Visit report: children's craft brand, sells only through its own web shop.

They want a pull-cord brush robot: a card figure on a round brush, shaken along by a spring motor. It is sold as a kit for children from five. The child folds and glues the figure; the brush and the drive arrive ready-built. Volume is 50,000 a year.

What the customer needs:
- One pull of at most 250 mm and 8 N, then let go. The robot should run for at least 3 s and cover at least 60 mm on a smooth table. It need not steer.
- Children hold the figure in one hand and yank. It must take one tug of 50 N with the cord right out.
- At least 2,000 pulls, in dry winter rooms and damp summer ones.
- Built, it stands no more than 200 mm high and 220 mm across, and weighs no more than 70 g.
- Hair, fingers and wet glue must be kept out of the moving parts. The toy has to pass EN 71.
- The kit goes out in a carton of 200 x 200 x 100 mm inside, with no outer box, and must survive drops of 0.8 m. Their returns today are mostly crushed figures and toys that arrive dead.
- Head and arms should visibly shake as it runs; that sells it on video.

Nothing else has to fit to it: it meets only a hand and a table.

Our side: we mould, print, crease and die-cut in house, and have an assembly hall and a toolroom. Regular suppliers cover springs, wire goods, turned and headed parts, pressed powder metal, stampings, castings, brushes, textiles, electroplating, rubber, foam and packaging.

---

**What the pull has to pay for**

A pull may use 250 mm and 8 N. I take 200 mm on a drum of 8 mm cord radius: 200 / (2π x 8) = 4 turns. Three cases size the rest:
- the run, in which the shaking force must come near the robot's weight, 0.49 N at an estimated 50 g;
- the 50 N tug, with a hand round the card body;
- the parcel, only 100 mm deep inside.

**1. Ship the figure flat, the machine whole**

The built robot is about 179 mm high, 184 mm across and 100 mm deep over its bristles. Lying down it would fill the carton's whole depth, with its card arms 8 mm from the walls, and crushed figures are what comes back today. Brush and motor together are 83.5 mm high and about 100 mm across the bristles, and fit standing up. The largest blank, the body, is about 170 mm long. Flat card has nothing to crush.

**2. Stand the motor on the brush**

The motor could be glued to the figure's floor board. The cord leaves 37 mm up, so a tug tips it with 50 x 37 = 1,850 N mm. Over 19.5 mm that is 95 N of peel, on a board that splits between its plies. Instead, two saddle feet are screwed to posts on the ABS brush block. Each screw takes 47 N on 6 mm of thread: 47 / (π x 2 x 6) = 1.2 MPa of shear.

A hand on the body needs a path too. A 14 mm stud on the motor passes through the body's top into the neck. The top takes 37 N and the floor 13 N, each in its own plane. At the stud, 37 / (14 x 0.4) = 6.6 MPa bears on the card.

**3. Shake with a half disc**

The weight is a sintered steel half disc, 8 mm in radius and 5.5 mm thick: 4.2 g, 3 mm off the axis. At 35 Hz it gives 0.0042 x 0.003 x 220² = 0.6 N. At the 25 Hz of the run's end it gives only 0.0042 x 0.003 x 157² = 0.3 N, so whether the robot still creeps then has to be tried.

A run of 3 s at 35 Hz takes 105 turns, and the drum makes four, so it is geared up thirty times. A single mesh with an 8-tooth pinion would need 240 teeth, 120 mm across at module 0.5. Two meshes, 48:8 and 40:8, fit a case 34 mm deep and 47.5 mm high.

**4. Let the idler be the clutch**

The rotor must stand still while the child pulls. A ratchet would add a pawl and its spring. Here the idler's shaft lies in slots that let it slide 1.5 mm. Pulling makes the drum's teeth throw the idler 1.25 mm away from the rotor's pinion, whose teeth mesh 0.9 mm deep; the return throws it back. This fast mesh has pointed clock teeth, with no flat tips to butt on.

**5. Brake the rotor in its own bearing**

A pull gives 4 x 30 = 120 rotor turns. On two 1.5 mm bearings the rotor would race to over 110 Hz and be done in about 1.2 s. So one end runs dry in an 18 mm journal, which carries three quarters of the force. At a friction of 0.2 and 39 Hz it brakes with 0.2 x 0.57 x 9 = 1.0 N mm. The speed then falls from 39 to 25 Hz, and the run lasts 120 / 32 = 3.8 s.

**6. Torque, shaft by shaft**

The spring is stainless strip, 5 x 0.2 mm, giving 6.2 N mm a turn, with 2.75 turns of preload.

| Shaft | Available, cord home to cord out | Carried by |
|---|---|---|
| Drum | 17 to 42 N mm | 2 mm dowel |
| Idler | 2.8 to 7 N mm | 1.5 mm dowel |
| Rotor | 0.6 to 1.4 N mm, before friction | journal and 1.5 mm pivot |

With the cord out the strip is at 42 / (5 x 0.2² / 6) = 1,260 MPa, close to what it bears. The cord runs out before the spring goes solid.

**7. Make the bristles walk**

Forty-eight polypropylene tufts stand in rings of 28, 14 and 6. The outer 28 fan out for a wide stance. With upright inner tufts the robot would only drift. The inner 20 lean 5 degrees to the rear, so their tips grip and push at each shake, then slip forward.

**8. Let card do the joints**

Head and arms have no pivots. The head stands on a 20 mm strip folded to a zigzag, and each arm bends at its creased root. The jolt of letting go should swing them about 10 degrees; under the weight alone they quiver by about half a degree. That is too little for video, so this need is missed. At 35 Hz the weight moves the robot by only 0.6 / (0.05 x 220²) = 0.00025 m, a quarter of a millimetre, and softer creases alone won't make that a swing. Either head and arms must have their own rates of swing between 25 and 39 Hz, where small shakes add up, or the motor must drive them. One rate would serve only part of the run, as the rotor slows. Which way to take, and the shape of neck tab and arm roots that it asks for, must be worked out before release, on samples in dry and damp air that shake visibly through the whole run. The model still has the neck tab and arms without this change. Wider swings will work creases and glue harder. All figure card is 0.4 mm thick except the 1.5 mm floor.

**Making it at 50,000 a year**

- **Brush block:** moulded ABS, which takes glue. Posts and inner holes are parallel, so one mould opening forms them. The fanned holes point 28 ways and are drilled.
- **Case, cover and neck:** moulded ABS, with drafted walls. Case and cover part in the plane of the cord, so each has half of its rounded guide.
- **Drum and pinion:** moulded PA6. **Idler, journal and pull ring:** moulded acetal. The idler's wheel must not swell in damp air.
- **Rotor shaft:** cold-headed steel with rolled knurls, on which weight, journal and pinion are pressed.
- **Weight:** pressed from iron powder and sintered. **Spring:** coiled from strip.
- **Body, floor, head, neck tab and arms:** cut on steel-rule dies, which also crease those that fold.
- **Bought:** filament, brass anchor wire, dowels, 2 x 8 tapping screws, eyelet and washer, and cord.

There is no wiring. The 0.8 mm polyester cord leaves through a rounded 1.5 mm hole in the case and a 5 mm brass eyelet in the body's back, so a slanting pull never saws at card.

**Putting it together**

In the factory:
1. Drive tufts and anchors into the block.
2. Press the rotor together; knot and wind the cord on the drum, with 1.9 turns to spare.
3. Into the case go the slack spring, drum, drum shaft, rotor, idler and idler shaft. Grease the teeth and small bearings, never the journal.
4. Screw the cover on, draw out the spare cord to finish the preload, and tie the stop knot.
5. Screw the motor to the block. Set the eyelet in the flat body.

At home:
1. Fold the body, glue its corners, and glue it to the floor with its tongues in the slots.
2. Lead the cord through the eyelet, lower the figure over the motor and glue it to the block.
3. Glue on neck, neck tab, head and arms, and tie on the ring.

Once the body is glued, the motor can't be reached; the ring can still be replaced.

**Check against the brief**

| Target | Verdict |
|---|---|
| Pull at most 250 mm | met: 200 mm |
| Pull at most 8 N | met by calculation: 42 / 8 = 5.3 N at the end, about 6 N with friction |
| Run of 3 s | to be tested: 3.8 s rests on the assumed friction |
| 60 mm a run | to be tested: about 90 mm estimated |
| Tug of 50 N | to be tested: each screw carries 47 N of the 300 N or so that its thread holds, and the ring bends at 30 MPa, under half of acetal's yield; the card at the stud, weaker in damp air, and the cord's knots, one of them tied at home, are unproven |
| 2,000 pulls, dry and damp | to be tested: the idler can wedge at a start, the spring is highly strained, the nylon drum swells, and the card's creases and glue must bear the wider swings |
| 200 mm high, 220 mm across | met: about 179 and 184 mm, under 195 mm with the arms flung out |
| 70 g | met: 50 g estimated |
| Hair, fingers, glue; EN 71 | to be tested: the case is closed except for the cord's hole |
| Carton | met: 83.5 mm high, and with about 5 mm of stacked blanks and eyelet 89 of the 100 mm; the longest blank takes 170 of 200 mm |
| 0.8 m drops | to be tested, with an insert that keeps weight off the bristles; it isn't in the model yet and must be drawn first |
| Head and arms shake | missed: wide only at the start, then half a degree; the cure is still to be worked out, as section 8 says |

Two weak spots remain. The returning idler can now and then wedge tip on tip with the pinion; a short tug frees it, and the leaflet must say so. To a child such a toy is dead, so this stays open: the points of wheel and pinion must be reshaped until samples start at every pull, new and worn. The dry journal sets the whole run, so grease or glue on it would change the toy.

design.py (build123d, millimetres) builds the pieces and their assembly, and ends with product, the parts list, where each made piece names the folder of its shop programs. Its other words: bodies: what moves as one, the first standing still; joins: how the copies of a body hold; joints: a tree, each at 0 in the pose drawn; flexible: thin and springy; stops: copies that meet at the end of a range; couples: gears, screws, belts and cables; rolls: how it runs on the floor; springs: their two ends; cables: drawn only; order: each copy with the way it comes from, and how far; show: about six seconds of the product at work; slack: loose by nature, but captive; along: threaded on before the wire is fixed; flexes: a piece that bends as the hinge; in_place: wound, tied or threaded where it sits; yearly: how many are made in a year; spec: the ratings, loads, sizes and flows of such a product; drives: what moves each axis; tolerances: datums, sizes and fits that matter, by piece. Part 1 of 2:

FILE: design.py
"""Pull-cord brush robot: a folded card figure on a round brush, shaken along by a spring motor."""

from collections import namedtuple
from math import acos, asin, atan, cos, degrees, hypot, pi, radians, sin, sqrt, tan

from build123d import *


# ---------------------------------------------------------------- card
CARD, CORNER_R = 0.4, 0.5
CREASE_R, CREASE_K = 0.4, 0.38  # inside radius of every fold, and the place of its neutral fibre

HEM_Z, HEM_W, HEM_D, BODY_H = 31.5, 60, 72, 48.5
TOP_W, TOP_FRONT, TOP_BACK = 27, -19, 30
FLAP_W, FLAP_TAPER, FLAP_INSET, GLUE = 8, 10, 3, 0.05  # glue flaps at the corners and the hem
TONGUE_W, TONGUE_L, TONGUE_TAPER, TONGUE_FOLD = 12, 3, 1.5, 105  # on the front and rear hem flaps: they centre the body on its floor
FLOOR_T, FLOOR_SLOT = 1.5, 3  # white board, whose edge shows under the hem
CARD_PLAY, WINDOW_PLAY = 0.2, 0.4  # on each side: of what locates a card piece, and of the motor in the floor's window
# A brass eyelet, 5 mm with its washer, lines the cord's hole in the back, so that a slanting pull never touches card
EYELET_HOLE, EYELET_RIM, EYELET_DOME, EYELET_SHEET, EYELET_ROLL = 5, 9.5, 1.1, 0.2, 0.9

HEAD_W, HEAD_H, HEAD_CORNER_R, HEAD_LEAN = 88, 51.5, 14, 37
ANTENNA_X, ANTENNA_Y, ANTENNA_D = -20, 83, 18
STALK_ROOT_W, STALK_TIP_W, DOME_W, DOME_H = 12.5, 7.5, 22, 4
BROW_AT, BROW_L, BROW_W, BROW_ANGLE = (32.5, 46.5), 15, 4, 25  # its end stands out of the head's corner

TAB_W, TAB_FRONT, TAB_FOOT, TAB_RISE, TAB_SLOPE = 20, -23, 24, 11.5, 32
TAB_RETURN, TAB_GLUED, CHIN = 17.5, 20, 2  # the zigzag's upper half, and the head's reach below it
TAB_SLITS, SLIT_L = 5, 2  # the sharp fold at its foot is perforated
PEG_D, PEG_H, PEGS_Y = 3, 1.2, (-4, -12)  # on the neck: they locate the tab's foot

SHOULDER_Y, SHOULDER_LEAN = -17.5, 33  # on the side walls
ARM_TAB = 10
UPPER_ARM, UPPER_ROOT_W, UPPER_TIP_W = 30, 12, 7.5
FOREARM, FOREARM_ROOT_W, FOREARM_TIP_W, ELBOW_ANGLE = 27.5, 9.5, 5.5, 48
FINGER, FINGER_ROOT_W, FINGER_TIP_W, FINGER_SPREAD = 18.5, 6.5, 4, 46
CLAW, CLAW_ROOT_W, CLAW_TIP_W, CLAW_ANGLE = 11, 5, 2.6, 23
ELBOW_D, WRIST_D, KNUCKLE_D = 17, 13.5, 7.5
LEFT_UP, LEFT_FOLD, LEFT_SKEW = 34, 124, -2  # the lowered arm: its place up the wall, its fold, and its angle off square to the crease
RIGHT_UP, RIGHT_FOLD, RIGHT_SKEW = 31, 90, 18  # the raised arm
SWING, QUIVER = 10, 0.5  # head and arms swing so far each way when the robot is let go, and so far under the weight's shaking alone

# ---------------------------------------------------------------- neck, ring and cord
DRAFT, ROOT_R = 1, 0.4  # of moulded walls, and the blend at the foot of ribs and bosses
NECK_D, NECK_H, NECK_Y, NECK_Z, NECK_EDGE_R = 39, 14, -12.5, 74, 1.2
NECK_WALL, NECK_PLAY, NECK_RIB = 1.5, 0.4, 1  # its hollow and its glue ring
RING_OD, RING_ID = 13, 7  # a tug of 50 N bends it at 30 MPa, under half of acetal's yield
RING_AT, RING_TILT, RING_TURN = (63, 50, 93), 66, 16
CORD_D, KNOT_D, KNOT_TAIL = 0.8, 2.4, 3
CORD_TAIL = [(6, 41, 62), (15, 43, 56), (22, 46, 59), (28, 47, 68), (30, 47, 79), (27, 48, 84), (21, 49, 84), (15, 50, 79),
             (13, 51, 72), (17, 51, 65), (26, 51, 65), (34, 51, 73), (38, 50, 83), (44, 50, 91), (51, 49, 94)]  # the slack loop

# ---------------------------------------------------------------- brush
BACK_D, DECK_T = 40, 2  # the block's flat back
# The motor is screwed by two feet to posts on the block. A tug of 50 N, 37 mm up, tips it about its heel 19.5 behind them:
# 47 N on each screw, whose 6 mm of thread hold about 300. The posts lean with the inner holes, the way the mould opens.
MOUNT_X, MOUNT_Y, MOUNT_D, MOUNT_H = 12.8, -6, 5, 7
FOOT_T, FOOT_PLAY, FOOT_LIFT = 2, 0.2, 0.3  # a foot is a saddle that straddles its post
SKIRT_T, RIB_T = 4.4, 5.2  # the fanned rim and the two rings that hold the tufts
GATE_PAD_W, GATE_PAD_H = 3.6, 1.2  # an upright patch on the rim, where the gate is cut off
TUFT_D, TUFT_DEPTH, TUFT_PIN_TAPER = 3, 6, 0.12
PACKED_D = 3.06  # a tuft's root, a soft bundle, before its hole squeezes it
OUTER_TUFTS, OUTER_R, OUTER_DROP, OUTER_LEAN = 28, 23, 7.2, 39  # the mouths of the fanned holes
FAN_LEAST, FAN_MOST = 27, 48  # the lean of the outer filaments
# The inner tufts carry the weight, and all lean to the rear: at each shake their tips grip and push, then slip forward.
INNER_RINGS, INNER_LEAN, INNER_TIP_D = ((14, 12.4), (6, 5.2)), 5, 4.4  # number and radius
STRANDS, STRAND_ROOT, STRAND_TIP = 36, 0.2, 0.6
# An anchor is a staple of flat brush wire, which the tufting machine cuts from the coil. It is longer than its hole is wide:
# driven in, it cuts a slit 0.35 deep in each wall, and is wedged there by some 40 N.
ANCHOR_L, ANCHOR_H, ANCHOR_T, ANCHOR_DEPTH = 3.7, 1.5, 0.3, 3.5
ANCHOR_SLANT = 45  # it lies aslant, so that the slits of neighbours don't meet

# ---------------------------------------------------------------- motor
# In the motor's own frame the drum's axis is z, the parting is z = 0, x points to the rear and y up.
CASE_D, CASE_H, CASE_HALF, CASE_WALL, CASE_CORNER_R = 34, 47.5, 10, 1.2, 3.5
CASE_TOP = 14.1  # above the drum's axis
# A stud on the motor's top passes through the body's top into the neck. A hand on the body so holds the motor at both ends:
# of a tug of 50 N the top takes 37 and the floor 13, each in its own plane, at 7 MPa or less, and the floor isn't bent.
STUD_D, STUD_Y, STUD_H, STUD_CHAMFER = 14, -6.5, 3.5, 1.2
BOSS_Z, PILLAR_Z = 7.6, 2.3  # faces of the bearings
RUN_PLAY, SEAT_PLAY, END_PLAY, LEAD_IN = 0.15, 0.1, 0.15, 0.3  # end play is at each end
FUNNEL = 0.4  # the lead-in of what is joined blind: the cover's seats, the spring's chamber and its arbor
GUARD_IN_R, GUARD_OUT_R = 8.4, 12.8  # a flat track in the cover over the idler's teeth: cocked in its slots, it meets no edge
SCREW_D, SCREW_L, SCREW_HEAD_D, SCREW_HEAD_H = 2, 8, 3.8, 1.66
PILOT_D, PILOT_DEPTH, CLEAR_D, WELL_D = 1.6, 8, 2.3, 4.2
POST_D, SPIGOT_D, SPIGOT_H = 6.2, 4.4, 2.5  # the spigots enter the cover 1.1 before the shafts do
GUIDE_D, GUIDE_Y = 1.5, 3.5  # the cord's way out

MODULE, PRESSURE_ANGLE, SHIFT, BACKLASH = 0.5, 20, 0.5, 0.15
DRUM_TEETH, WHEEL_TEETH, PINION_TEETH = 48, 40, 8  # 6 x 5: the rotor runs 30 times as fast as the drum
# The slow mesh is involute and stands on its pitch circles, with 0.2 under the drum's tips and 0.15 under the pinion's;
# the nylon drum swells by 0.06 of that, and the teeth push the shafts apart in their play.
PINION_ADDENDUM, PINION_DEDENDUM, DRUM_DEDENDUM = 0.65, 0.45, 0.8  # the pinion's tips are shortened, to keep a land
# The fast mesh is thrown in at every run, and has a clock's pointed teeth: no lands to butt on, and tips nearly equally far apart
# (1.66 and 1.87), so that two of the wheel's don't wedge between two of the pinion's. Radii of root, shoulder and point; thickness at root and shoulder.
WHEEL_TOOTH, ROTOR_TOOTH, POINT_R = (9.4, 9.8, 10.6, 0.9, 0.7), (1.25, 1.95, 2.45, 0.45, 0.55), 0.06
# The drum pushes the idler toward the rotor, so their shafts stand further apart than the pitch circles ask. That leaves 0.28 under
# the wheel's tips and 0.4 of backlash; play and moulding take 0.2 of each at the worst. The wheel is acetal, which doesn't swell.
FURTHER = 0.1
IDLER_ANGLE, ROTOR_ANGLE = 260, 315  # from drum to idler, and from idler to rotor
SLOT_TRAVEL = 1.5  # it parts idler and pinion by 1.25; their teeth are 0.9 deep in mesh

STROKE, CORD_R, CORD_TURNS, CORD_PITCH, CORD_EYE_D = 200, 8, 4, 0.81, 1
GROOVE_Z, GROOVE_W, FLANGE_D, FLANGE_T, DRUM_WALL, DRUM_GEAR_W = -1.2, 4.2, 23, 1, 1.3, 1.8  # the flange is the chamber's lid
ARBOR_D, ARBOR_GAP, HUB_D = 6, 45, 4.5  # the spring's arbor and its gap in degrees
GATE_ROOM = 0.6  # the arbor ends so far short, for its gate's stub; on that side the flange bears on the chamber's rim
WHEEL_Z, WHEEL_W, COLLAR_D, COLLAR_H = 5.5, 1.8, 3, 0.3
PINION_W, PINION_HUB_D = 2.8, 5
WEIGHT_R, WEIGHT_T, WEIGHT_HUB_R = 8, 5.5, 2.6  # 4.2 g, 3 off the axis: 0.6 N at 35 Hz
# The rotor's journal is large, runs dry and bears three quarters of the weight's force. Its friction, at 0.2, grows with the square of the
# speed, and so holds the rotor to 39 Hz at the start of a run and 25 at its end: 3.8 s for a pull, where two small bearings would let it race.
# At 0.025 MPa and 2.2 m/s the case's ring warms by about 4 degrees in a run.
JOURNAL_D, JOURNAL_W, JOURNAL_PLAY, JOURNAL_HUB_H, LEDGE_W = 18, 1.6, 0.3, 0.7, 1  # the hub leaves room for its gate's stub
DRUM_SHAFT_D, SHAFT_D, SHAFT_L, IDLER_SHAFT_L = 2, 1.5, 18, 12
# The rotor's shaft has a collar for weight and pinion to stop on, and three knurls, drawn at their crests. Those in plastic are rolled
# on a shank of the bore's size: the crests cut in, and the hubs are hardly stretched. The weight's crests stand 0.05 over its bore.
WIRE_D, KNURL_RISE, MOULDED_BORE, SINTERED_BORE = 1.8, 0.1, 1.5, 1.85
MOULDED_BAND = [-0.035, 0.035]  # on the bores of pinion and journal
SHOULDER_D, SHOULDER_H, STUB_L, SHAFT_CHAMFER = 2.8, 0.8, 3, 0.15  # the stub above the collar carries the pinion

# The spring gives 6.2 N mm a turn: 17 N mm with the cord home and 42 with it out, a pull of 2.5 to 6 N with friction.
# It is then bent by 0.65% of the 0.7% that it bears, and has 19.5 coils of the 20.5 that make it solid: the cord runs out first.
STRIP_W, STRIP_T, HALF_COILS, COIL_STEP = 5, 0.2, 31, 0.24
# The free spring is wider than its chamber, which so winds the first part of the preload. Extra cord on the drum winds the rest.
CHAMBER_TURNS, EXTRA_TURNS = 0.85, 1.9
HOOK_R, HOOK_TIP_R, HOOK_LEG = 0.9, 1.2, 3
CHAMBER_NOTCH, CHAMBER_RIBS, CHAMBER_RIB_T = 3, 4, 0.9


def polar(length, angle, start=(0, 0)):
    return (start[0] + length * cos(radians(angle)), start[1] + length * sin(radians(angle)))


def meshing(angle, teeth, toward, mate_teeth):
    """How far a gear is turned that meshes with one turned by angle."""
    return toward + 180 + 180 / mate_teeth - (angle - toward) * teeth / mate_teeth


# ---------------------------------------------------------------- sizes that follow
UP = (Align.CENTER, Align.CENTER, Align.MIN)
DOWN = (Align.CENTER, Align.CENTER, Align.MAX)
TOP_Z = HEM_Z + BODY_H
SIDE_INSET, FRONT_INSET, BACK_INSET = (HEM_W - TOP_W) / 2, HEM_D / 2 + TOP_FRONT, HEM_D / 2 - TOP_BACK
FLOOR_Z = HEM_Z - FLOOR_T
BLOCK_Z = FLOOR_Z  # floor and motor both stand on the block's back
DRUM_Z = BLOCK_Z + CASE_H - CASE_TOP
EYELET_Z, EYELET_PUNCH = DRUM_Z + GUIDE_Y, EYELET_HOLE + 2 * EYELET_SHEET
STUD_HOLE_D = STUD_D + 2 * CARD_PLAY
FOOT_W, FOOT_REACH = MOUNT_D + 2 * (FOOT_PLAY + CASE_WALL), MOUNT_X + MOUNT_D / 2
SCREW_Z = SPIGOT_H + END_PLAY + CASE_WALL
INSIDE_Z = CASE_HALF - CASE_WALL
FACE_Z = BOSS_Z - END_PLAY
SEAT_Z = SHAFT_L / 2 + END_PLAY
SLOT_FLOOR_Z = SHAFT_L / 2 - IDLER_SHAFT_L - END_PLAY
GEAR_Z = GROOVE_Z + GROOVE_W
ARBOR_FOOT = GATE_ROOM - FACE_Z
CORE_R = CORD_R - CORD_D / 2
CORD_EYE_Z = GROOVE_Z + CORD_D / 2 + CORD_TURNS * CORD_PITCH
IDLER_AT = polar(MODULE * (DRUM_TEETH + PINION_TEETH) / 2, IDLER_ANGLE)
ROTOR_AT = polar(MODULE * (WHEEL_TEETH + PINION_TEETH) / 2 + FURTHER, ROTOR_ANGLE, IDLER_AT)
SLOT_ANGLE = IDLER_ANGLE - 90
SLOT_AT = polar(SLOT_TRAVEL / 2, SLOT_ANGLE, IDLER_AT)
CORNER_X = CASE_D / 2 - CASE_CORNER_R
SCREWS_AT = [(CORNER_X, CASE_TOP - CASE_CORNER_R), (-CORNER_X, CASE_TOP - CASE_H + CASE_CORNER_R)]
GUIDE_X = (CASE_D - CASE_WALL) / 2
CORD_ANGLE = degrees(atan(GUIDE_Y / GUIDE_X) + acos(CORD_R / hypot(GUIDE_X, GUIDE_Y)))  # where the cord leaves the drum
IDLER_TURN = meshing(CORD_ANGLE, DRUM_TEETH, IDLER_ANGLE, PINION_TEETH)
PINION_TURN = meshing(IDLER_TURN, WHEEL_TEETH, ROTOR_ANGLE, PINION_TEETH)
COIL_RADII = [(ARBOR_D + STRIP_T) / 2 + k * COIL_STEP for k in range(HALF_COILS)]
PRELOAD_TURNS = CHAMBER_TURNS + EXTRA_TURNS
CHAMBER_R = COIL_RADII[-1] + STRIP_T / 2
HOOK_X = COIL_RADII[0] - HOOK_R
HOOK_ANGLE = degrees(asin(HOOK_R / HOOK_X))  # the inner hook points at the axis
SKIRT_EDGES = [polar(side * SKIRT_T / 2, OUTER_LEAN, (OUTER_R, -OUTER_DROP)) for side in (1, -1)]
INNER_WAY = Vector(0, *polar(1, INNER_LEAN - 90))
RIB_L = TUFT_DEPTH / cos(radians(INNER_LEAN))
JOURNAL_FOOT, JOURNAL_TOP = -FACE_Z - JOURNAL_HUB_H, JOURNAL_W - FACE_Z
WEIGHT_TOP = JOURNAL_TOP + WEIGHT_T
PINION_FOOT, PINION_TOP = WEIGHT_TOP + SHOULDER_H, WHEEL_Z + WHEEL_W
TEETH_Z = PINION_TOP - PINION_W
STUB_TOP = PINION_FOOT + STUB_L
STOP_X = GUIDE_X + sqrt((KNOT_D + CASE_WALL) ** 2 - (GUIDE_D + CASE_WALL) ** 2) / 2  # the stop knot, seated in the guide
RING_R, RING_WIRE_R = (RING_OD + RING_ID) / 4, (RING_OD - RING_ID) / 4
RING_KNOT_X = -RING_OD / 2 - KNOT_D / 2


# ---------------------------------------------------------------- folded card
# A panel is a flat outline with the folds that leave it. The next panel lies to the right of
# start -> end; its own origin is at end, its x runs to start and its y away from the fold. A crease may be perforated by slits.
Panel = namedtuple("Panel", "sketch folds", defaults=[()])
Fold = namedtuple("Fold", "start end angle panel slits", defaults=[0])


def lean(inset):
    return degrees(atan(inset / BODY_H))


def setback(angle):
    """From the sharp outer corner of a fold to where its radius begins."""
    return (CREASE_R + CARD) * tan(radians(angle / 2))


def outline(*corners):
    with BuildSketch() as sketch:
        Polygon(*corners, align=None)
    return sketch.sketch


def limb(start, angle, length, root_w, tip_w):
    """A tapering bar."""
    end = polar(length, angle, start)
    return outline(polar(root_w / 2, angle - 90, start), polar(tip_w / 2, angle - 90, end), polar(tip_w / 2, angle + 90, end), polar(root_w / 2, angle + 90, start))


def sharp_corners(sketch):
    """The corners of an outline at which its edges don't run on smoothly."""
    edges = sketch.face().outer_wire().order_edges()
    kinks = [b @ 0 for a, b in zip(edges, edges[1:] + edges[:1]) if (a % 1).get_angle(b % 0) > 5]
    return sketch.vertices().filter_by(lambda v: any((Vector(v) - kink).length < 1e-4 for kink in kinks))


def fold_edge(plane, fold):
    """The plane of the next panel before it is folded."""
    start, end = plane.from_local_coords(fold.start), plane.from_local_coords(fold.end)
    return Plane(end, start - end, plane.z_dir)


def fold_axis(edge, angle):
    return Axis(edge.from_local_coords((0, 0, CARD + CREASE_R if angle > 0 else -CREASE_R)), edge.x_dir * (1 if angle > 0 else -1))


def folded(plane, fold):
    """The plane of the next panel after it is folded."""
    edge = fold_edge(plane, fold)
    axis, turn = fold_axis(edge, fold.angle), abs(fold.angle)
    way = Axis((0, 0, 0), axis.direction)
    return Plane(axis.position + (edge.origin - axis.position).rotate(way, turn), edge.x_dir, edge.z_dir.rotate(way, turn))


def bridges(fold):
    """The stretches of a crease that its slits leave standing."""
    length = (Vector(fold.end) - Vector(fold.start)).length
    ends = [0, *[length * (k + 0.5) / fold.slits + side * SLIT_L / 2 for k in range(fold.slits) for side in (-1, 1)], length]
    return list(zip(ends[::2], ends[1::2]))


def fold_up(panel, plane):
    """Adds a panel, its creases and all that hangs on them to the part being built."""
    extrude(plane * panel.sketch, CARD, dir=plane.z_dir)
    for fold in panel.folds:
        edge = fold_edge(plane, fold)
        for start, end in bridges(fold):
            section = Plane(edge.origin, edge.x_dir, -edge.y_dir) * outline((start, 0), (end, 0), (end, CARD), (start, CARD))
            revolve(section.face(), fold_axis(edge, fold.angle), abs(fold.angle))
        fold_up(fold.panel, folded(plane, fold))


def tapered(length, width, taper):
    return outline((0, 0), (length, 0), (length - taper, width), (taper, width))


def flap(start, end, angle, tongue=False):
    """A tapered glue flap on an edge, clear of both its ends; a tongue is folded the other way from its free edge."""
    way = (Vector(end) - Vector(start)).normalized() * FLAP_INSET
    start, end = Vector(start) + way, Vector(end) - way
    length = (end - start).length
    root = [((length + side * TONGUE_W) / 2, FLAP_W) for side in (1, -1)]
    folds = [Fold(*root, -TONGUE_FOLD, Panel(tapered(TONGUE_W, TONGUE_L, TONGUE_TAPER)))] if tongue else []
    return Fold(start, end, angle, Panel(tapered(length, FLAP_W, FLAP_TAPER), folds))


def wall(top_start, top_end, inset, end_inset, start_inset, flaps=False, hole_z=None):
    """One wall of the body, on the sharp top edge top_start -> top_end; the insets are its own and its neighbours'."""
    top_angle, hem_angle = 90 - lean(inset), 90 + lean(inset)
    slope, top_length = hypot(inset, BODY_H), (Vector(top_end) - Vector(top_start)).length
    upper, lower = setback(top_angle), slope - setback(hem_angle)
    corner = degrees(acos(sin(radians(lean(inset))) * sin(radians(lean(end_inset)))))
    trim = (CARD + GLUE) / sin(radians(corner)) + setback(corner) if flaps else 0  # corner flaps lie inside the side walls
    clear = FLAP_INSET / 2  # the crease stops short of the top's corners

    def out(neighbour, down):
        return neighbour * down / slope - trim * hypot(1, neighbour / slope)

    corners = [(-clear - out(end_inset, upper), 0), (top_length - clear + out(start_inset, upper), 0),
               (top_length - clear + out(start_inset, lower), lower - upper), (-clear - out(end_inset, lower), lower - upper)]
    with BuildSketch() as sketch:
        Polygon(*corners, align=None)
        if hole_z:
            with Locations((top_length / 2 - clear, (TOP_Z - hole_z) * slope / BODY_H - upper)):
                Circle(EYELET_PUNCH / 2, mode=Mode.SUBTRACT)
    folds = [flap(corners[2], corners[3], hem_angle, tongue=flaps)]
    if flaps:
        folds += [flap(corners[1], corners[2], corner), flap(corners[3], corners[0], corner)]
    edge = Plane(top_end, Vector(top_start) - Vector(top_end), (0, 0, 1))
    return Fold(edge.from_local_coords((top_length - clear, -upper)), edge.from_local_coords((clear, -upper)), top_angle, Panel(sketch.sketch, folds))


def body_net():
    """The top, seen from inside, with the four walls round it."""
    x, front, back = TOP_W / 2, -TOP_FRONT, -TOP_BACK
    walls = [wall((x, front), (-x, front), FRONT_INSET, SIDE_INSET, SIDE_INSET, flaps=True),
             wall((-x, front), (-x, back), SIDE_INSET, BACK_INSET, FRONT_INSET),
             wall((-x, back), (x, back), BACK_INSET, SIDE_INSET, SIDE_INSET, flaps=True, hole_z=EYELET_Z),
             wall((x, back), (x, front), SIDE_INSET, FRONT_INSET, BACK_INSET)]
    with BuildSketch() as top:
        Polygon(*[(p.X, p.Y) for fold in walls for p in (fold.start, fold.end)], align=None)
        with Locations((0, -STUD_Y)):  # for the motor's stud, under the neck
            Circle(STUD_HOLE_D / 2, mode=Mode.SUBTRACT)
    return Panel(top.sketch, walls)


BODY_TOP = Plane((0, 0, BODY_H), (1, 0, 0), (0, 0, -1))


def make_body():
    with BuildPart() as body:
        fold_up(body_net(), BODY_TOP)
    return body.part


def make_eyelet():
    """As set: a hollow dome outside, and the tube's end rolled over the washer inside."""
    wide, back = (EYELET_RIM - EYELET_HOLE) / 4, -CARD - EYELET_SHEET
    with BuildPart() as eyelet:
        with BuildSketch(Plane.XZ):
            with Locations((EYELET_HOLE / 2 + wide, 0)):
                Ellipse(wide, EYELET_DOME)
                Ellipse(wide - EYELET_SHEET, EYELET_DOME - EYELET_SHEET, mode=Mode.SUBTRACT)
                Rectangle(2 * EYELET_RIM, EYELET_RIM, align=(Align.CENTER, Align.MAX), mode=Mode.SUBTRACT)
        revolve(axis=Axis.Z)
        with BuildSketch(Plane.XZ):
            with Locations(((EYELET_HOLE + EYELET_ROLL) / 2, back)):
                Circle(EYELET_ROLL / 2)
                Circle(EYELET_ROLL / 2 - 0.8 * EYELET_SHEET, mode=Mode.SUBTRACT)
                Rectangle(2 * EYELET_RIM, EYELET_RIM, align=(Align.CENTER, Align.MIN), mode=Mode.SUBTRACT)
            with Locations((EYELET_HOLE / 2, back)):
                Rectangle(EYELET_SHEET, -back, align=(Align.MIN, Align.MIN))
        revolve(axis=Axis.Z)
    return eyelet.part


def make_eyelet_washer():
    with BuildPart() as washer:
        with Locations((0, 0, -CARD)):
            Cylinder(EYELET_RIM / 2, EYELET_SHEET, align=DOWN)
            Cylinder((EYELET_PUNCH + SEAT_PLAY) / 2, EYELET_SHEET, align=DOWN, mode=Mode.SUBTRACT)
    return washer.part


def floor_sketch():
    foot_lean = (MOUNT_H + FOOT_T) * sin(radians(INNER_LEAN))
    with BuildSketch() as floor:
        RectangleRounded(HEM_W, HEM_D, CORNER_R)
        # the window passes over motor and stop knot, and is located by the motor's feet
        RectangleRounded(2 * (CASE_HALF + WINDOW_PLAY), CASE_D + 2 * WINDOW_PLAY, CORNER_R, mode=Mode.SUBTRACT)
        with Locations((0, STOP_X)):
            RectangleRounded(2 * KNOT_D, 2 * KNOT_D, CORNER_R, mode=Mode.SUBTRACT)
        with Locations((0, MOUNT_Y - foot_lean / 2)):
            RectangleRounded(2 * (FOOT_REACH + CARD_PLAY), FOOT_W + foot_lean + 2 * CARD_PLAY, CORNER_R, mode=Mode.SUBTRACT)
        # each tongue bears on the inner edge of its slot
        for side, inset in ((-1, FRONT_INSET), (1, BACK_INSET)):
            tongue = HEM_D / 2 - setback(90 + lean(inset)) - FLAP_W - CREASE_R - CARD
            with Locations((0, side * (tongue - CARD_PLAY + FLOOR_SLOT / 2))):
                RectangleRounded(TONGUE_W + 2 * CARD_PLAY, FLOOR_SLOT, CORNER_R, mode=Mode.SUBTRACT)
    return floor.sketch


def make_floor():
    with BuildPart() as floor:
        extrude(floor_sketch(), FLOOR_T)
    return floor.part


def head_sketch():
    with BuildSketch() as head:
        RectangleRounded(HEAD_W, HEAD_H, HEAD_CORNER_R, align=(Align.CENTER, Align.MIN))
        dome_r = (DOME_W**2 / 4 + DOME_H**2) / (2 * DOME_H)
        with Locations((ANTENNA_X, HEAD_H + DOME_H - dome_r)):
            Circle(dome_r)
        add(limb((ANTENNA_X, HEAD_H), 90, ANTENNA_Y - HEAD_H, STALK_ROOT_W, STALK_TIP_W))
        with Locations((ANTENNA_X, ANTENNA_Y)):
            Circle(ANTENNA_D / 2)
        with Locations(BROW_AT):
            Rectangle(BROW_L, BROW_W, rotation=BROW_ANGLE)
        fillet(sharp_corners(head).filter_by(lambda v: v.Y > HEAD_H - BROW_W / 2), CORNER_R)
    return head.sketch


def make_head():
    with BuildPart() as head:
        extrude(head_sketch(), CARD)
    return head.part


def neck_tab_net():
    """A strip folded to a zigzag: foot, rise, return, and the end that is glued behind the head."""
    def strip(length, angle=None, following=None, slits=0):
        folds = [Fold((TAB_W, length), (0, length), angle, following, slits)] if following else []
        return Panel(outline((0, 0), (TAB_W, 0), (TAB_W, length), (0, length)), folds)

    back = strip(TAB_RETURN, 90 + HEAD_LEAN - TAB_SLOPE, strip(TAB_GLUED))
    rise = strip(TAB_RISE, 2 * TAB_SLOPE - 180, back)
    foot = strip(TAB_FOOT, 180 - TAB_SLOPE, rise, TAB_SLITS)
    with BuildSketch() as pierced:
        add(foot.sketch)
        with Locations(*[(TAB_W / 2, TAB_FRONT + TAB_FOOT - y) for y in PEGS_Y]):  # for the neck's pegs
            Circle((PEG_D + CARD_PLAY) / 2, mode=Mode.SUBTRACT)
    return Panel(pierced.sketch, foot.folds)


def make_neck_tab():
    with BuildPart() as tab:
        fold_up(neck_tab_net(), Plane.XY)
    return tab.part


def arm_net(fold_angle, skew):
    """The glued tab, and on its crease the arm: upper arm, elbow, forearm, wrist and two fingers."""
    upper = 90 - skew
    fore = upper + ELBOW_ANGLE
    elbow = polar(UPPER_ARM, upper, (UPPER_ROOT_W / 2, 0))
    wrist = polar(FOREARM, fore, elbow)
    with BuildSketch() as arm:
        Polygon((0, 0), (UPPER_ROOT_W, 0), polar(UPPER_TIP_W / 2, upper - 90, elbow), polar(UPPER_TIP_W / 2, upper + 90, elbow), align=None)
        add(limb(elbow, fore, FOREARM, FOREARM_ROOT_W, FOREARM_TIP_W))
        with Locations(elbow):
            Circle(ELBOW_D / 2)
        with Locations(wrist):
            Circle(WRIST_D / 2)
        for side in (1, -1):
            knuckle = polar(FINGER, fore + side * FINGER_SPREAD, wrist)
            add(limb(wrist, fore + side * FINGER_SPREAD, FINGER, FINGER_ROOT_W, FINGER_TIP_W))
            add(limb(knuckle, fore - side * CLAW_ANGLE, CLAW, CLAW_ROOT_W, CLAW_TIP_W))
            with Locations(knuckle):
                Circle(KNUCKLE_D / 2)
        fillet(sharp_corners(arm).filter_by(lambda v: v.Y > CORNER_R), CORNER_R)
    half = UPPER_ROOT_W / 2
    tab = outline((-half, -ARM_TAB), (half, -ARM_TAB), (half, 0), (-half, 0))
    return Panel(tab, [Fold((half, 0), (-half, 0), fold_angle, Panel(arm.sketch))])


def make_left_arm():
    with BuildPart() as arm:
        fold_up(arm_net(LEFT_FOLD, LEFT_SKEW), Plane.XY)
    return arm.part


def make_right_arm():
    with BuildPart() as arm:
        fold_up(arm_net(RIGHT_FOLD, RIGHT_SKEW), Plane.XY)
    return arm.part


# ---------------------------------------------------------------- mouldings: neck and ring
def edges_at(part, z):
    """The edges that lie level at that height."""
    return part.edges().filter_by(Plane.XY).filter_by_position(Axis.Z, z - 0.01, z + 0.01)


def blend_feet(part, z):
    """Blends the ribs and bosses that stand free on the floor at that height."""
    floors = part.faces().filter_by(Plane.XY).filter_by_position(Axis.Z, z - 0.01, z + 0.01)
    fillet([edge for floor in floors for wire in floor.inner_wires() for edge in wire.edges()], ROOT_R)


def neck_outside():
    with BuildPart() as cap:
        with BuildSketch():
            Circle(NECK_D / 2)
        extrude(amount=NECK_H, taper=DRAFT)
        fillet(cap.edges().sort_by(Axis.Z)[-1], NECK_EDGE_R)
    return cap.part


def make_neck():
    seat = TOP_Z - NECK_Z
    with BuildPart() as neck:
        add(neck_outside())
        with BuildSketch():
            Circle(NECK_D / 2 - NECK_WALL)
        extrude(amount=NECK_H - NECK_WALL, taper=DRAFT, mode=Mode.SUBTRACT)
        with BuildSketch(Plane.XY.offset(seat)):  # glue ring, round the motor's stud
            with Locations((0, STUD_Y - NECK_Y)):
                Circle(STUD_HOLE_D / 2 + NECK_RIB)
                Circle(STUD_HOLE_D / 2, mode=Mode.SUBTRACT)
        extrude(amount=NECK_H - NECK_WALL - seat, taper=-DRAFT / 2)
        fillet(edges_at(neck, NECK_H - NECK_WALL), ROOT_R)
        with BuildSketch(Plane.XZ):  # the rear of the skirt straddles the body's top
            Trapezoid(TOP_W + 2 * (NECK_PLAY + SIDE_INSET * seat / BODY_H), seat, 90 - lean(SIDE_INSET), align=(Align.CENTER, Align.MIN))
        extrude(amount=-NECK_D, mode=Mode.SUBTRACT)
        for y in PEGS_Y:
            peg((0, y - NECK_Y), PEG_D, NECK_H, NECK_H + PEG_H)
    return neck.part


def make_ring():
    with BuildPart() as ring:
        Torus(RING_R, RING_WIRE_R)
    return ring.part


def make_ring_knot():
    """The cord's end, led once round the ring and tied off."""
    with BuildPart() as knot:
        with Locations((-RING_R, 0, 0)):
            Torus(RING_WIRE_R + CORD_D / 2, CORD_D / 2, rotation=(90, 0, 0))
        with Locations((RING_KNOT_X, 0, 0)):
            Sphere(KNOT_D / 2, rotation=(0, 90, 0))
            Cylinder(CORD_D / 2, KNOT_TAIL, rotation=(90, -30, 0), align=UP)
    return knot.part


# ---------------------------------------------------------------- brush
def outer_places():
    """The mouths of the fanned holes, under the block's back; z points out of the hole."""
    first = Plane((OUTER_R, 0, -OUTER_DROP), (0, 1, 0), (sin(radians(OUTER_LEAN)), 0, -cos(radians(OUTER_LEAN))))
    return [Rot(0, 0, 360 * k / OUTER_TUFTS) * first.location for k in range(OUTER_TUFTS)]


def inner_places():
    """The mouths of the parallel holes."""
    return [Plane(Vector(*polar(r, 360 * k / count), -DECK_T) + INNER_WAY * RIB_L, (1, 0, 0), INNER_WAY).location
            for count, r in INNER_RINGS for k in range(count)]


def mount_places():
    """The tops of the posts that the motor is screwed to."""
    return [Plane(Vector(side * MOUNT_X, MOUNT_Y) - INNER_WAY * MOUNT_H, (1, 0, 0), -INNER_WAY).location for side in (-1, 1)]


def mount_post():
    with BuildPart() as post:
        peg((0, 0), MOUNT_D, -MOUNT_H - DECK_T / 2, 0)
        pin((0, 0), PILOT_D, 0, -MOUNT_H, taper=0.6 * DRAFT, mode=Mode.SUBTRACT)
        lead_in((0, 0), PILOT_D, 0, -1)
    return post.part


def block_blank():
    """The block as moulded: a deck with two posts, a conical skirt, and two leaning rings with their holes."""
    slope = tan(radians(OUTER_LEAN))
    outer, inner = SKIRT_EDGES
    with BuildPart() as block:
        with BuildSketch(Plane.XZ):
            Polygon((0, 0), (0, -DECK_T), (inner[0] + (inner[1] + DECK_T) * slope, -DECK_T), inner, outer, (BACK_D / 2, 0), align=None)
        revolve(axis=Axis.Z)
        with BuildSketch(Plane.XY.offset(outer[1])):
            Circle(outer[0])
            with Locations((outer[0], 0)):
                Rectangle(GATE_PAD_W, GATE_PAD_W, mode=Mode.INTERSECT)
        extrude(amount=GATE_PAD_H, taper=INNER_LEAN + DRAFT)
        with BuildSketch(Plane.XY.offset(-DECK_T)):
            for _, r in INNER_RINGS:
                Circle(r + RIB_T / 2)
                Circle(r - RIB_T / 2, mode=Mode.SUBTRACT)
        extrude(amount=RIB_L, dir=INNER_WAY, taper=DRAFT)
        fillet(edges_at(block, -DECK_T), ROOT_R)
        with Locations(*inner_places()):
            Cone(TUFT_D / 2, TUFT_D / 2 + TUFT_PIN_TAPER, 2 * TUFT_DEPTH, mode=Mode.SUBTRACT)
        with Locations(*mount_places()):
            add(mount_post())
    return block.part


def make_brush_block():
    with BuildPart() as block:
        add(block_blank())
        with Locations(*outer_places()):
            Cylinder(TUFT_D / 2, 2 * TUFT_DEPTH, mode=Mode.SUBTRACT)
    return block.part


def trimmed_tuft(place, tip):
    """Filaments folded double round their anchor, and trimmed level; tip(x, y) is where one of them meets the table."""
    table, strands, longest = place.inverse() * Pos(0, 0, -BLOCK_Z), [], 0
    for k in range(STRANDS):
        x, y = polar(sqrt((k + 0.5) / STRANDS), k * 137.5)  # a sunflower's pattern
        root = Vector(x, y) * (TUFT_D / 2 - STRAND_ROOT) - Vector(0, 0, STRAND_ROOT)
        run = (table * Pos(*tip(x, y))).position - root
        strands.append(Plane(root, z_dir=run))
        longest = max(longest, run.length)
    with BuildPart() as tuft:
        Cylinder(PACKED_D / 2, TUFT_DEPTH, align=DOWN)
        with Locations((0, 0, -ANCHOR_DEPTH)):
            Box(2 * TUFT_D, ANCHOR_T, ANCHOR_H, rotation=(0, 0, ANCHOR_SLANT), align=DOWN, mode=Mode.SUBTRACT)
        with Locations(*strands):
            add(strand(longest + TUFT_D))
        split(bisect_by=Plane(table), keep=Keep.TOP)
    return tuft.part


def make_outer_tuft():
    """It fans out from its hole to fill its share of the brush's skirt."""
    def tip(x, y):
        square = hypot(x, y) / max(abs(x), abs(y))
        r = OUTER_R + y * TUFT_D / 2 + (BLOCK_Z - OUTER_DROP) * tan(radians(FAN_LEAST + (FAN_MOST - FAN_LEAST) * (1 + y * square) / 2))
        return r, x * square * (r * tan(pi / OUTER_TUFTS) - STRAND_TIP / 2)

    return trimmed_tuft(outer_places()[0], tip)


def make_inner_tuft():
    place = inner_places()[0]
    foot = place.position + INNER_WAY * (BLOCK_Z + place.position.Z) / cos(radians(INNER_LEAN))
    return trimmed_tuft(place, lambda x, y: (foot.X + x * INNER_TIP_D / 2, foot.Y - y * INNER_TIP_D / 2))


def strand(length):
    with BuildPart() as part:
        with BuildSketch():
            Rectangle(STRAND_ROOT, STRAND_ROOT)
        extrude(amount=length, taper=-degrees((STRAND_TIP - STRAND_ROOT) / 2 / length))
    return part.part


def make_anchor():
    with BuildPart() as anchor:
        Box(ANCHOR_L, ANCHOR_H, ANCHOR_T, align=UP)
    return anchor.part


# ---------------------------------------------------------------- motor case
def case_form(side, inset=0):
    """The outside of the half on that side of the parting, or with inset its hollow."""
    with BuildPart() as form:
        with BuildSketch():
            with Locations((0, CASE_TOP - CASE_H / 2)):
                RectangleRounded(CASE_D - 2 * inset, CASE_H - 2 * inset, CASE_CORNER_R - inset)
        extrude(amount=CASE_HALF - inset, dir=(0, 0, side), taper=DRAFT)
        fillet(form.edges().group_by(Axis.Z)[-1 if side > 0 else 0], 1.5 * CASE_WALL - inset)
        # half of the stud, hollow like the rest
        r, top, crown = STUD_D / 2 - inset, TOP_Z + STUD_H - DRUM_Z - inset, STUD_CHAMFER - inset / 2
        with BuildSketch(Plane.XY.shift_origin((STUD_Y, 0, 0))):
            Polygon((0, 0), (r, 0), (r, top - LEAD_IN - crown), (r - crown, top - LEAD_IN), (0, top), align=None)
        revolve(axis=Axis((STUD_Y, 0, 0), (0, -side, 0)), revolution_arc=180)
    return form.part


def foot(side):
    """The saddle on that half's side. It is drawn with its half of the mould, so its screw has an open slot."""
    place, root = Location((MOUNT_Y, CASE_TOP - CASE_H), INNER_LEAN), CASE_HALF - 1.5 * CASE_WALL
    draft = (MOUNT_X - root) * tan(radians(DRAFT / 2))  # it has its sizes at the screw
    half, top = FOOT_W / 2 + draft, MOUNT_H + FOOT_T + draft
    with BuildPart() as saddle:
        with BuildSketch(Plane.XY.offset(side * root)):
            with Locations(place):
                Polygon((-half, -top), (half, -top), (half, top - CASE_WALL), (half - CASE_WALL, top), (CASE_WALL - half, top), (-half, top - CASE_WALL), align=None)
                Rectangle(FOOT_W - 2 * (CASE_WALL + draft), 2 * (MOUNT_H - draft), mode=Mode.SUBTRACT)
            with Locations((MOUNT_Y, CASE_TOP - CASE_H + FOOT_LIFT)):
                Rectangle(CASE_D, CASE_H, align=(Align.CENTER, Align.MIN), mode=Mode.INTERSECT)
        extrude(amount=side * (FOOT_REACH - root), taper=DRAFT / 2)
        with BuildSketch(Plane(place * Pos(0, MOUNT_H, side * MOUNT_X) * Rot(90, 0, 0))):
            Circle(CLEAR_D / 2)
            add(limb((0, 0), 90 * side, MOUNT_D, CLEAR_D, CLEAR_D + LEAD_IN))
        extrude(amount=2 * FOOT_T, both=True, mode=Mode.SUBTRACT)
    return saddle.part


def cord_guide():
    """The rounded hole that the cord leaves by; each half has half of it."""
    r, flare = GUIDE_D / 2, CASE_WALL / 2
    with BuildPart() as guide:
        with BuildSketch(Plane((GUIDE_X, GUIDE_Y, 0))):
            Rectangle(2 * CASE_WALL, r + flare, align=(Align.CENTER, Align.MIN))
            with Locations((0, r + flare)):
                Circle(flare, mode=Mode.SUBTRACT)
        revolve(axis=Axis((0, GUIDE_Y, 0), (1, 0, 0)))
    return guide.part


def pin(at, d, start, end, taper=DRAFT, mode=Mode.ADD):
    """A round boss or cored hole, d across at start and narrowing toward end."""
    with BuildSketch(Plane.XY.offset(start)) as section:
        with Locations(at):
            Circle(d / 2)
    extrude(section.sketch, abs(end - start), dir=(0, 0, end - start), taper=taper, mode=mode)


def peg(at, d, start, end):
    """A drafted boss, d across at its foot, with a chamfered top that finds its hole."""
    r, height = d / 2, end - start
    top_r = r - height * tan(radians(DRAFT))
    with BuildSketch(Plane((*at, start), (1, 0, 0), (0, -1, 0))) as section:
        Polygon((0, 0), (r, 0), (top_r, height - FUNNEL), (top_r - FUNNEL, height), (0, height), align=None)
    revolve(section.sketch, Axis((*at, 0), (0, 0, 1)))


def lead_in(at, d, z, way, size=LEAD_IN):
    """The chamfer at the mouth of a hole that goes in that way along z."""
    with Locations(Plane((*at, z), z_dir=(0, 0, way))):
        Cone(d / 2 + size, d / 2 - LEAD_IN, size + LEAD_IN, align=UP, mode=Mode.SUBTRACT)


def bearing(at, d, side):
    """A boss with a blind seat for the end of a shaft."""
    pin(at, d + 2 * CASE_WALL, side * BOSS_Z, side * INSIDE_Z, taper=-DRAFT)
    pin(at, d, side * BOSS_Z, side * SEAT_Z, taper=0, mode=Mode.SUBTRACT)
    lead_in(at, d, side * BOSS_Z, side, FUNNEL)


def clutch_slot(z, grow=0):
    """The slot that the idler's shaft rides in."""
    with BuildSketch(Plane.XY.offset(z)) as slot:
        with Locations(SLOT_AT):
            SlotCenterToCenter(SLOT_TRAVEL - RUN_PLAY, SHAFT_D + RUN_PLAY + 2 * grow, rotation=SLOT_ANGLE)
    return slot.sketch


def slot_seat(z, end, lead):
    """The slot from its mouth at z to its floor, with a lead-in."""
    way = (0, 0, end - z)
    extrude(clutch_slot(z), abs(end - z), dir=way, mode=Mode.SUBTRACT)
    extrude(clutch_slot(z, lead), lead, dir=way, taper=45, mode=Mode.SUBTRACT)


def pillar_hollow():
    """Cores the idler's pillar out from the outside."""
    with BuildPart() as hollow:
        extrude(clutch_slot(-CASE_HALF, RUN_PLAY), CASE_HALF + SLOT_FLOOR_Z - CASE_WALL, taper=DRAFT)
    return hollow.part


def make_case():
    chamber_top = GROOVE_Z - FLANGE_T - END_PLAY
    with BuildPart() as case:
        add(case_form(-1))
        add(foot(-1))
        add(case_form(-1, CASE_WALL), mode=Mode.SUBTRACT)
        extrude(clutch_slot(PILLAR_Z, CASE_WALL), -PILLAR_Z - INSIDE_Z, taper=-DRAFT)
        # the ring that the rotor's journal runs in; until the cover is on, the journal lies on its ledge and holds the rotor upright
        ring_d = JOURNAL_D + JOURNAL_PLAY
        pin(ROTOR_AT, ring_d + 2 * CASE_WALL, JOURNAL_TOP, -INSIDE_Z, taper=-DRAFT)
        pin(ROTOR_AT, ring_d, -BOSS_Z, JOURNAL_TOP, taper=-DRAFT / 2, mode=Mode.SUBTRACT)
        pin(ROTOR_AT, ring_d - 2 * LEDGE_W, -BOSS_Z, -INSIDE_Z, mode=Mode.SUBTRACT)
        lead_in(ROTOR_AT, ring_d, JOURNAL_TOP, -1)
        bearing((0, 0), DRUM_SHAFT_D + SEAT_PLAY, -1)
        blend_feet(case, -INSIDE_Z)
        # spring chamber: a web ties it to the pillar, and the outer hook hangs on the round end of its notch;
        # its rim is the drum's thrust face; until the cover is on, the flange lies on it and holds the drum's shaft upright
        with BuildSketch(Plane.XY.offset(-INSIDE_Z)):
            Circle(CHAMBER_R + CASE_WALL)
            with Locations(polar(SLOT_TRAVEL / 2, SLOT_ANGLE, polar(CHAMBER_R + CASE_WALL, IDLER_ANGLE))):
                Rectangle(2 * CASE_WALL, SLOT_TRAVEL + 2 * SHAFT_D, rotation=IDLER_ANGLE)
            Circle(CHAMBER_R + SEAT_PLAY, mode=Mode.SUBTRACT)
            with Locations((-COIL_RADII[-1] - HOOK_R, 0)):
                Rectangle(2 * CHAMBER_NOTCH, CHAMBER_NOTCH, align=(Align.CENTER, Align.MAX), mode=Mode.SUBTRACT)
                Circle(HOOK_R - STRIP_T / 2)
        extrude(amount=INSIDE_Z + chamber_top, taper=DRAFT)
        lead_in((0, 0), 2 * (CHAMBER_R + SEAT_PLAY), chamber_top, -1, FUNNEL)
        # ribs that carry the spring level with the bearing's face
        with BuildSketch(Plane.XY.offset(-INSIDE_Z)):
            with PolarLocations(DRUM_SHAFT_D, CHAMBER_RIBS, start_angle=180 / CHAMBER_RIBS):
                Rectangle(CHAMBER_R + CASE_WALL / 2 - DRUM_SHAFT_D, CHAMBER_RIB_T, align=(Align.MIN, Align.CENTER))
        extrude(amount=INSIDE_Z - BOSS_Z)
        # the idler's slot, in the top of its pillar
        slot_seat(PILLAR_Z, SLOT_FLOOR_Z, LEAD_IN / 2)
        add(pillar_hollow(), mode=Mode.SUBTRACT)
        # screw posts, each with a spigot for the cover
        for at in SCREWS_AT:
            pin(at, POST_D, 0, -INSIDE_Z, taper=-DRAFT)
            peg(at, SPIGOT_D, 0, SPIGOT_H)
            pin(at, PILOT_D, 0, -PILOT_DEPTH, taper=0.6 * DRAFT, mode=Mode.SUBTRACT)
            pin(at, PILOT_D, 0, SPIGOT_H, taper=-0.6 * DRAFT, mode=Mode.SUBTRACT)
            lead_in(at, PILOT_D, SPIGOT_H, -1)
        add(cord_guide(), mode=Mode.SUBTRACT)
    return case.part


def screw_wells():
    with BuildPart() as wells:
        for at in SCREWS_AT:
            pin(at, WELL_D, SCREW_Z, CASE_HALF, taper=-DRAFT)
            pin(at, CLEAR_D, SCREW_Z - CASE_WALL, SCREW_Z, taper=0)
    return wells.part


def make_cover():
    with BuildPart() as cover:
        add(case_form(1))
        add(foot(1))
        add(case_form(1, CASE_WALL), mode=Mode.SUBTRACT)
        extrude(clutch_slot(BOSS_Z, CASE_WALL), INSIDE_Z - BOSS_Z, taper=-DRAFT)
        slot_seat(BOSS_Z, SEAT_Z, FUNNEL)
        blend_feet(cover, INSIDE_Z)
        # the track over the idler's teeth, flush with the bearings' faces
        with BuildSketch(Plane.XY.offset(BOSS_Z)):
            with Locations(SLOT_AT):
                Circle(GUARD_OUT_R)
                Circle(GUARD_IN_R, mode=Mode.SUBTRACT)
        extrude(amount=INSIDE_Z - BOSS_Z, taper=-DRAFT)
        bearing((0, 0), DRUM_SHAFT_D + SEAT_PLAY, 1)
        bearing(ROTOR_AT, SHAFT_D + RUN_PLAY, 1)
        for at in SCREWS_AT:
            pin(at, POST_D, 0, INSIDE_Z, taper=-DRAFT)
            pin(at, SPIGOT_D + RUN_PLAY, 0, SPIGOT_H + END_PLAY, mode=Mode.SUBTRACT)
        add(screw_wells(), mode=Mode.SUBTRACT)
        add(cord_guide(), mode=Mode.SUBTRACT)
    return cover.part


# ---------------------------------------------------------------- gear train
def gear_sketch(teeth, z):
    """Involute teeth, one on +x. The pinion is shifted out and the drum's gear in; the backlash comes off the gear."""
    pitch_r, pressure = teeth * MODULE / 2, radians(PRESSURE_ANGLE)
    base_r = pitch_r * cos(pressure)
    if teeth == PINION_TEETH:
        shift, thinner, tip_r, root_r = SHIFT, 0, pitch_r + PINION_ADDENDUM, pitch_r - PINION_DEDENDUM
    else:
        shift, thinner, tip_r, root_r = -SHIFT, BACKLASH, pitch_r + (1 - SHIFT) * MODULE, pitch_r - DRUM_DEDENDUM
    thickness = MODULE * (pi / 2 + 2 * shift * tan(pressure)) - thinner

    def half_angle(r):
        roll = acos(min(base_r / r, 1))
        return degrees(thickness / (2 * pitch_r) + tan(pressure) - pressure - tan(roll) + roll)

    foot_r = max(base_r, root_r - MODULE / 10)
    radii = [foot_r + (tip_r - foot_r) * (k / 4) ** 1.5 for k in range(5)]
    with BuildSketch() as tooth:
        with BuildLine():
            left, right = (Spline(*[polar(r, side * half_angle(r)) for r in radii]) for side in (1, -1))
            ThreePointArc(left @ 1, (tip_r, 0), right @ 1)
            Polyline(left @ 0, polar(root_r - MODULE / 2, half_angle(foot_r)), polar(root_r - MODULE / 2, -half_angle(foot_r)), right @ 0)
        make_face()
    with BuildSketch(Plane.XY.offset(z)) as gear:
        Circle(root_r)
        with PolarLocations(0, teeth):
            add(tooth.sketch)
    return gear.sketch


def clock_sketch(teeth, form, z):
    """Clock teeth, one on +x: straight flanks up to the shoulder, then two arcs that meet in a rounded point."""
    root_r, shoulder_r, point_r, root_t, shoulder_t = form
    with BuildSketch() as tooth:
        with BuildLine():
            flanks = [[(r, side * t / 2) for r, t in ((root_r - MODULE / 2, root_t), (root_r, root_t), (shoulder_r, shoulder_t))] for side in (1, -1)]
            Polyline(*flanks[0][::-1], *flanks[1])
            for flank in flanks:
                TangentArc(flank[-1], (point_r, 0), tangent=(1, 0))
        make_face()
        fillet(tooth.vertices().sort_by(Axis.X)[-1], POINT_R)
    with BuildSketch(Plane.XY.offset(z)) as gear:
        Circle(root_r)
        with PolarLocations(0, teeth):
            add(tooth.sketch)
    return gear.sketch


def bore(d, start, end):
    pin((0, 0), d, start, end, taper=0, mode=Mode.SUBTRACT)
    lead_in((0, 0), d, start, 1)
    lead_in((0, 0), d, end, -1)

def make_drum():
    top, pocket_r, pocket_z = GEAR_Z + DRUM_GEAR_W, CORE_R - DRUM_WALL, GROOVE_Z - FLANGE_T + DRUM_WALL
    with BuildPart() as drum:
        extrude(gear_sketch(DRUM_TEETH, GEAR_Z), DRUM_GEAR_W)
        pin((0, 0), 2 * CORE_R, GROOVE_Z, GEAR_Z, taper=0)
        pin((0, 0), FLANGE_D, GROOVE_Z, GROOVE_Z - FLANGE_T, taper=0)
        # the hollow under the cord, open on the gear's side; the knot lies in it, behind the eye
        with BuildSketch(Plane.XY.offset(top)):
            Circle(pocket_r)
            Circle(HUB_D / 2, mode=Mode.SUBTRACT)
        extrude(amount=pocket_z - top, taper=DRAFT, mode=Mode.SUBTRACT)
        fillet(edges_at(drum, pocket_z), ROOT_R)
        with BuildSketch(Plane.YZ.offset(CORD_R)):
            with Locations((0, CORD_EYE_Z)):
                Circle(CORD_EYE_D / 2)
        extrude(amount=-2 * DRUM_WALL, mode=Mode.SUBTRACT)
        pin((0, 0), HUB_D, top, FACE_Z)
        # the spring's arbor: the inner hook lies in its gap, round a nose; the slack spring's eye is 0.5 wider than it
        with BuildSketch(Plane.XY.offset(ARBOR_FOOT).rotated((0, 0, -CORD_ANGLE))):
            Circle(ARBOR_D / 2)
            nose = polar(HOOK_R - STRIP_T / 2, -90 - HOOK_ANGLE, (HOOK_X, 0))
            Polygon((0, 0), polar(ARBOR_D, -HOOK_ANGLE - ARBOR_GAP), (ARBOR_D, 0), (HOOK_X, 0), nose, align=None, mode=Mode.SUBTRACT)
            with Locations((HOOK_X, 0)):
                Circle(HOOK_R - STRIP_T / 2)
        extrude(amount=GROOVE_Z - FLANGE_T - ARBOR_FOOT)
        with BuildSketch(Plane.XZ):
            Polygon((ARBOR_D / 2 - FUNNEL, ARBOR_FOOT), (ARBOR_D / 2 + FUNNEL, ARBOR_FOOT), (ARBOR_D / 2 + FUNNEL, ARBOR_FOOT + 2 * FUNNEL), align=None)
        revolve(axis=Axis.Z, mode=Mode.SUBTRACT)
        bore(DRUM_SHAFT_D + RUN_PLAY, ARBOR_FOOT, FACE_Z)
    return drum.part


def make_idler():
    start = PILLAR_Z + END_PLAY
    with BuildPart() as idler:
        extrude(gear_sketch(PINION_TEETH, start + COLLAR_H), WHEEL_Z - start - COLLAR_H)
        extrude(clock_sketch(WHEEL_TEETH, WHEEL_TOOTH, WHEEL_Z), WHEEL_W)
        pin((0, 0), COLLAR_D, start, start + COLLAR_H, taper=0)
        pin((0, 0), HUB_D, WHEEL_Z + WHEEL_W, FACE_Z, taper=0)
        bore(SHAFT_D + RUN_PLAY, start, FACE_Z)
    return idler.part


def pinion_bore():
    """It ends in the hub, short of the teeth."""
    with BuildPart() as hole:
        pin((0, 0), MOULDED_BORE, PINION_FOOT, STUB_TOP + END_PLAY, taper=0)
        pin((0, 0), MOULDED_BORE + 2 * LEAD_IN, PINION_FOOT, PINION_FOOT + LEAD_IN, taper=45)
    return hole.part


def make_pinion():
    """Its teeth stand on a solid core, which goes on as the rotor's pivot; only the hub is pressed, down to the shaft's collar."""
    with BuildPart() as pinion:
        extrude(clock_sketch(PINION_TEETH, ROTOR_TOOTH, TEETH_Z), PINION_W)
        pin((0, 0), PINION_HUB_D, TEETH_Z, PINION_FOOT, taper=-DRAFT)
        pin((0, 0), SHAFT_D, PINION_TOP, SHAFT_L / 2, taper=0)
        chamfer(edges_at(pinion, SHAFT_L / 2), SHAFT_CHAMFER)
        add(pinion_bore(), mode=Mode.SUBTRACT)
    return pinion.part


def make_journal():
    """A disc with a hub, pressed on up to the weight."""
    with BuildPart() as journal:
        pin((0, 0), JOURNAL_D, -FACE_Z, JOURNAL_TOP, taper=0)
        pin((0, 0), HUB_D, -FACE_Z, JOURNAL_FOOT)
        fillet(edges_at(journal, -FACE_Z).sort_by(SortBy.LENGTH)[0], ROOT_R)
        bore(MOULDED_BORE, JOURNAL_FOOT, JOURNAL_TOP)
    return journal.part


def weight_sketch():
    with BuildSketch() as sector:
        Circle(WEIGHT_R)
        split(bisect_by=Plane.XZ)
        Circle(WEIGHT_HUB_R)
        fillet(sector.vertices().filter_by(lambda v: abs(v.Y) < 0.01), CORNER_R)
    return sector.sketch


def make_weight():
    with BuildPart() as weight:
        extrude(weight_sketch(), WEIGHT_T / 2, both=True)
        bore(SINTERED_BORE, -WEIGHT_T / 2, WEIGHT_T / 2)
    return weight.part


def rotor_knurls(rise=KNURL_RISE):
    """Radius, start and end of the knurls for journal, weight and pinion; the weight's bore passes clear over the journal's.
    Without rise they are the shanks before knurling."""
    thin, thick, ramp = (MOULDED_BORE + rise) / 2, (WIRE_D + rise) / 2, 2 * SHAFT_CHAMFER
    return (thin, JOURNAL_FOOT + ramp, JOURNAL_TOP), (thick, JOURNAL_TOP + ramp, WEIGHT_TOP), (thin, PINION_FOOT, STUB_TOP - ramp)


def rotor_shaft_profile(rise=KNURL_RISE):
    """Radius and height along the shaft."""
    journal, weight, pinion = ([(r, start), (r, end)] for r, start, end in rotor_knurls(rise))
    end_r, collar_r = MOULDED_BORE / 2 - SHAFT_CHAMFER, SHOULDER_D / 2
    return [(0, JOURNAL_FOOT), (end_r, JOURNAL_FOOT), *journal, *weight, (collar_r, WEIGHT_TOP), (collar_r, PINION_FOOT), *pinion, (end_r, STUB_TOP), (0, STUB_TOP)]


def make_rotor_shaft(rise=KNURL_RISE):
    with BuildPart() as shaft:
        with BuildSketch(Plane.XZ):
            Polygon(*rotor_shaft_profile(rise), align=None)
        revolve(axis=Axis.Z)
    return shaft.part


def make_dowel(d, length):
    """A dowel pin, ISO 2338."""
    with BuildPart() as dowel:
        Cylinder(d / 2, length, align=UP)
        chamfer(dowel.edges().filter_by(GeomType.CIRCLE), d / 10)
    return dowel.part


def spring_bends():
    """Radius and angle of each bend, from the inner hook to the outer."""
    return [(HOOK_R, 90 + HOOK_ANGLE), *[(r, 180) for r in COIL_RADII], (HOOK_R, -180)]


def make_spring():
    with BuildPart() as spring:
        with BuildSketch():
            with BuildLine() as strip:
                run = Line(polar(HOOK_TIP_R, -HOOK_ANGLE), polar(sqrt(HOOK_X**2 - HOOK_R**2), -HOOK_ANGLE))
                for radius, angle in spring_bends():
                    run = JernArc(run @ 1, run % 1, radius, angle)
                Line(run @ 1, run @ 1 + (run % 1) * HOOK_LEG)
            trace(line_width=STRIP_T)
        extrude(amount=STRIP_W)
    return spring.part


def make_cord_winding():
    """The part of the cord that lies on the drum, with the knot that holds it there."""
    knot_r, wound = CORE_R - DRUM_WALL - KNOT_D / 2 - RUN_PLAY, CORD_TURNS * CORD_PITCH
    with BuildPart() as cord:
        with BuildLine() as turns:
            Helix(CORD_PITCH, wound, CORD_R, center=(0, 0, CORD_EYE_Z - wound))
        with BuildSketch(Plane(turns.line @ 0, z_dir=turns.line % 0)):
            Circle(CORD_D / 2)
        sweep(path=turns.line, is_frenet=True)
        with Locations(Plane((knot_r, 0, CORD_EYE_Z), z_dir=(1, 0, 0))):
            Sphere(KNOT_D / 2)
            Cylinder((CORD_D - RUN_PLAY) / 2, CORD_R - knot_r, align=UP)
    return cord.part


def make_stop_knot():
    with BuildPart() as knot:
        Sphere(KNOT_D / 2)
    return knot.part


def make_screw():
    """A pan-head tapping screw with a cross recess."""
    r, head_r = SCREW_D / 2, SCREW_HEAD_D / 2
    with BuildPart() as screw:
        with BuildSketch(Plane.XZ):
            Polygon((0, -SCREW_L), (0.2 * r, -SCREW_L), (r, 0.8 * SCREW_D - SCREW_L), (r, 0), (head_r, 0),
                    (head_r, 0.6 * SCREW_HEAD_H), (0.7 * head_r, SCREW_HEAD_H), (0, SCREW_HEAD_H), align=None)
        revolve(axis=Axis.Z)
        with BuildSketch(Plane.XY.offset(SCREW_HEAD_H)):
            Rectangle(SCREW_D, r / 2)
            Rectangle(r / 2, SCREW_D)
        extrude(amount=-r, mode=Mode.SUBTRACT)
    return screw.part


# ---------------------------------------------------------------- places
MOTOR = Plane((0, 0, DRUM_Z), (0, 1, 0), (1, 0, 0))
TAB = Plane((TAB_W / 2, TAB_FRONT + TAB_FOOT, NECK_Z + NECK_H), (-1, 0, 0), (0, 0, 1))
EYELET = Plane((0, HEM_D / 2 - BACK_INSET * (EYELET_Z - HEM_Z) / BODY_H, EYELET_Z), (1, 0, 0), (0, *polar(1, lean(BACK_INSET))))
RING = Plane(Pos(RING_AT) * Rot(0, 0, RING_TURN) * Rot(RING_TILT, 0, 0))


def tab_plane(folds):
    """The neck tab's panel after so many folds."""
    plane, panel = TAB, neck_tab_net()
    for _ in range(folds):
        plane, panel = folded(plane, panel.folds[0]), panel.folds[0].panel
    return plane


def head_plane():
    """The back of the head, on the tab's last panel."""
    plane = tab_plane(3)
    return Plane(plane.from_local_coords((TAB_W / 2, -CHIN)), -plane.x_dir, -plane.z_dir)
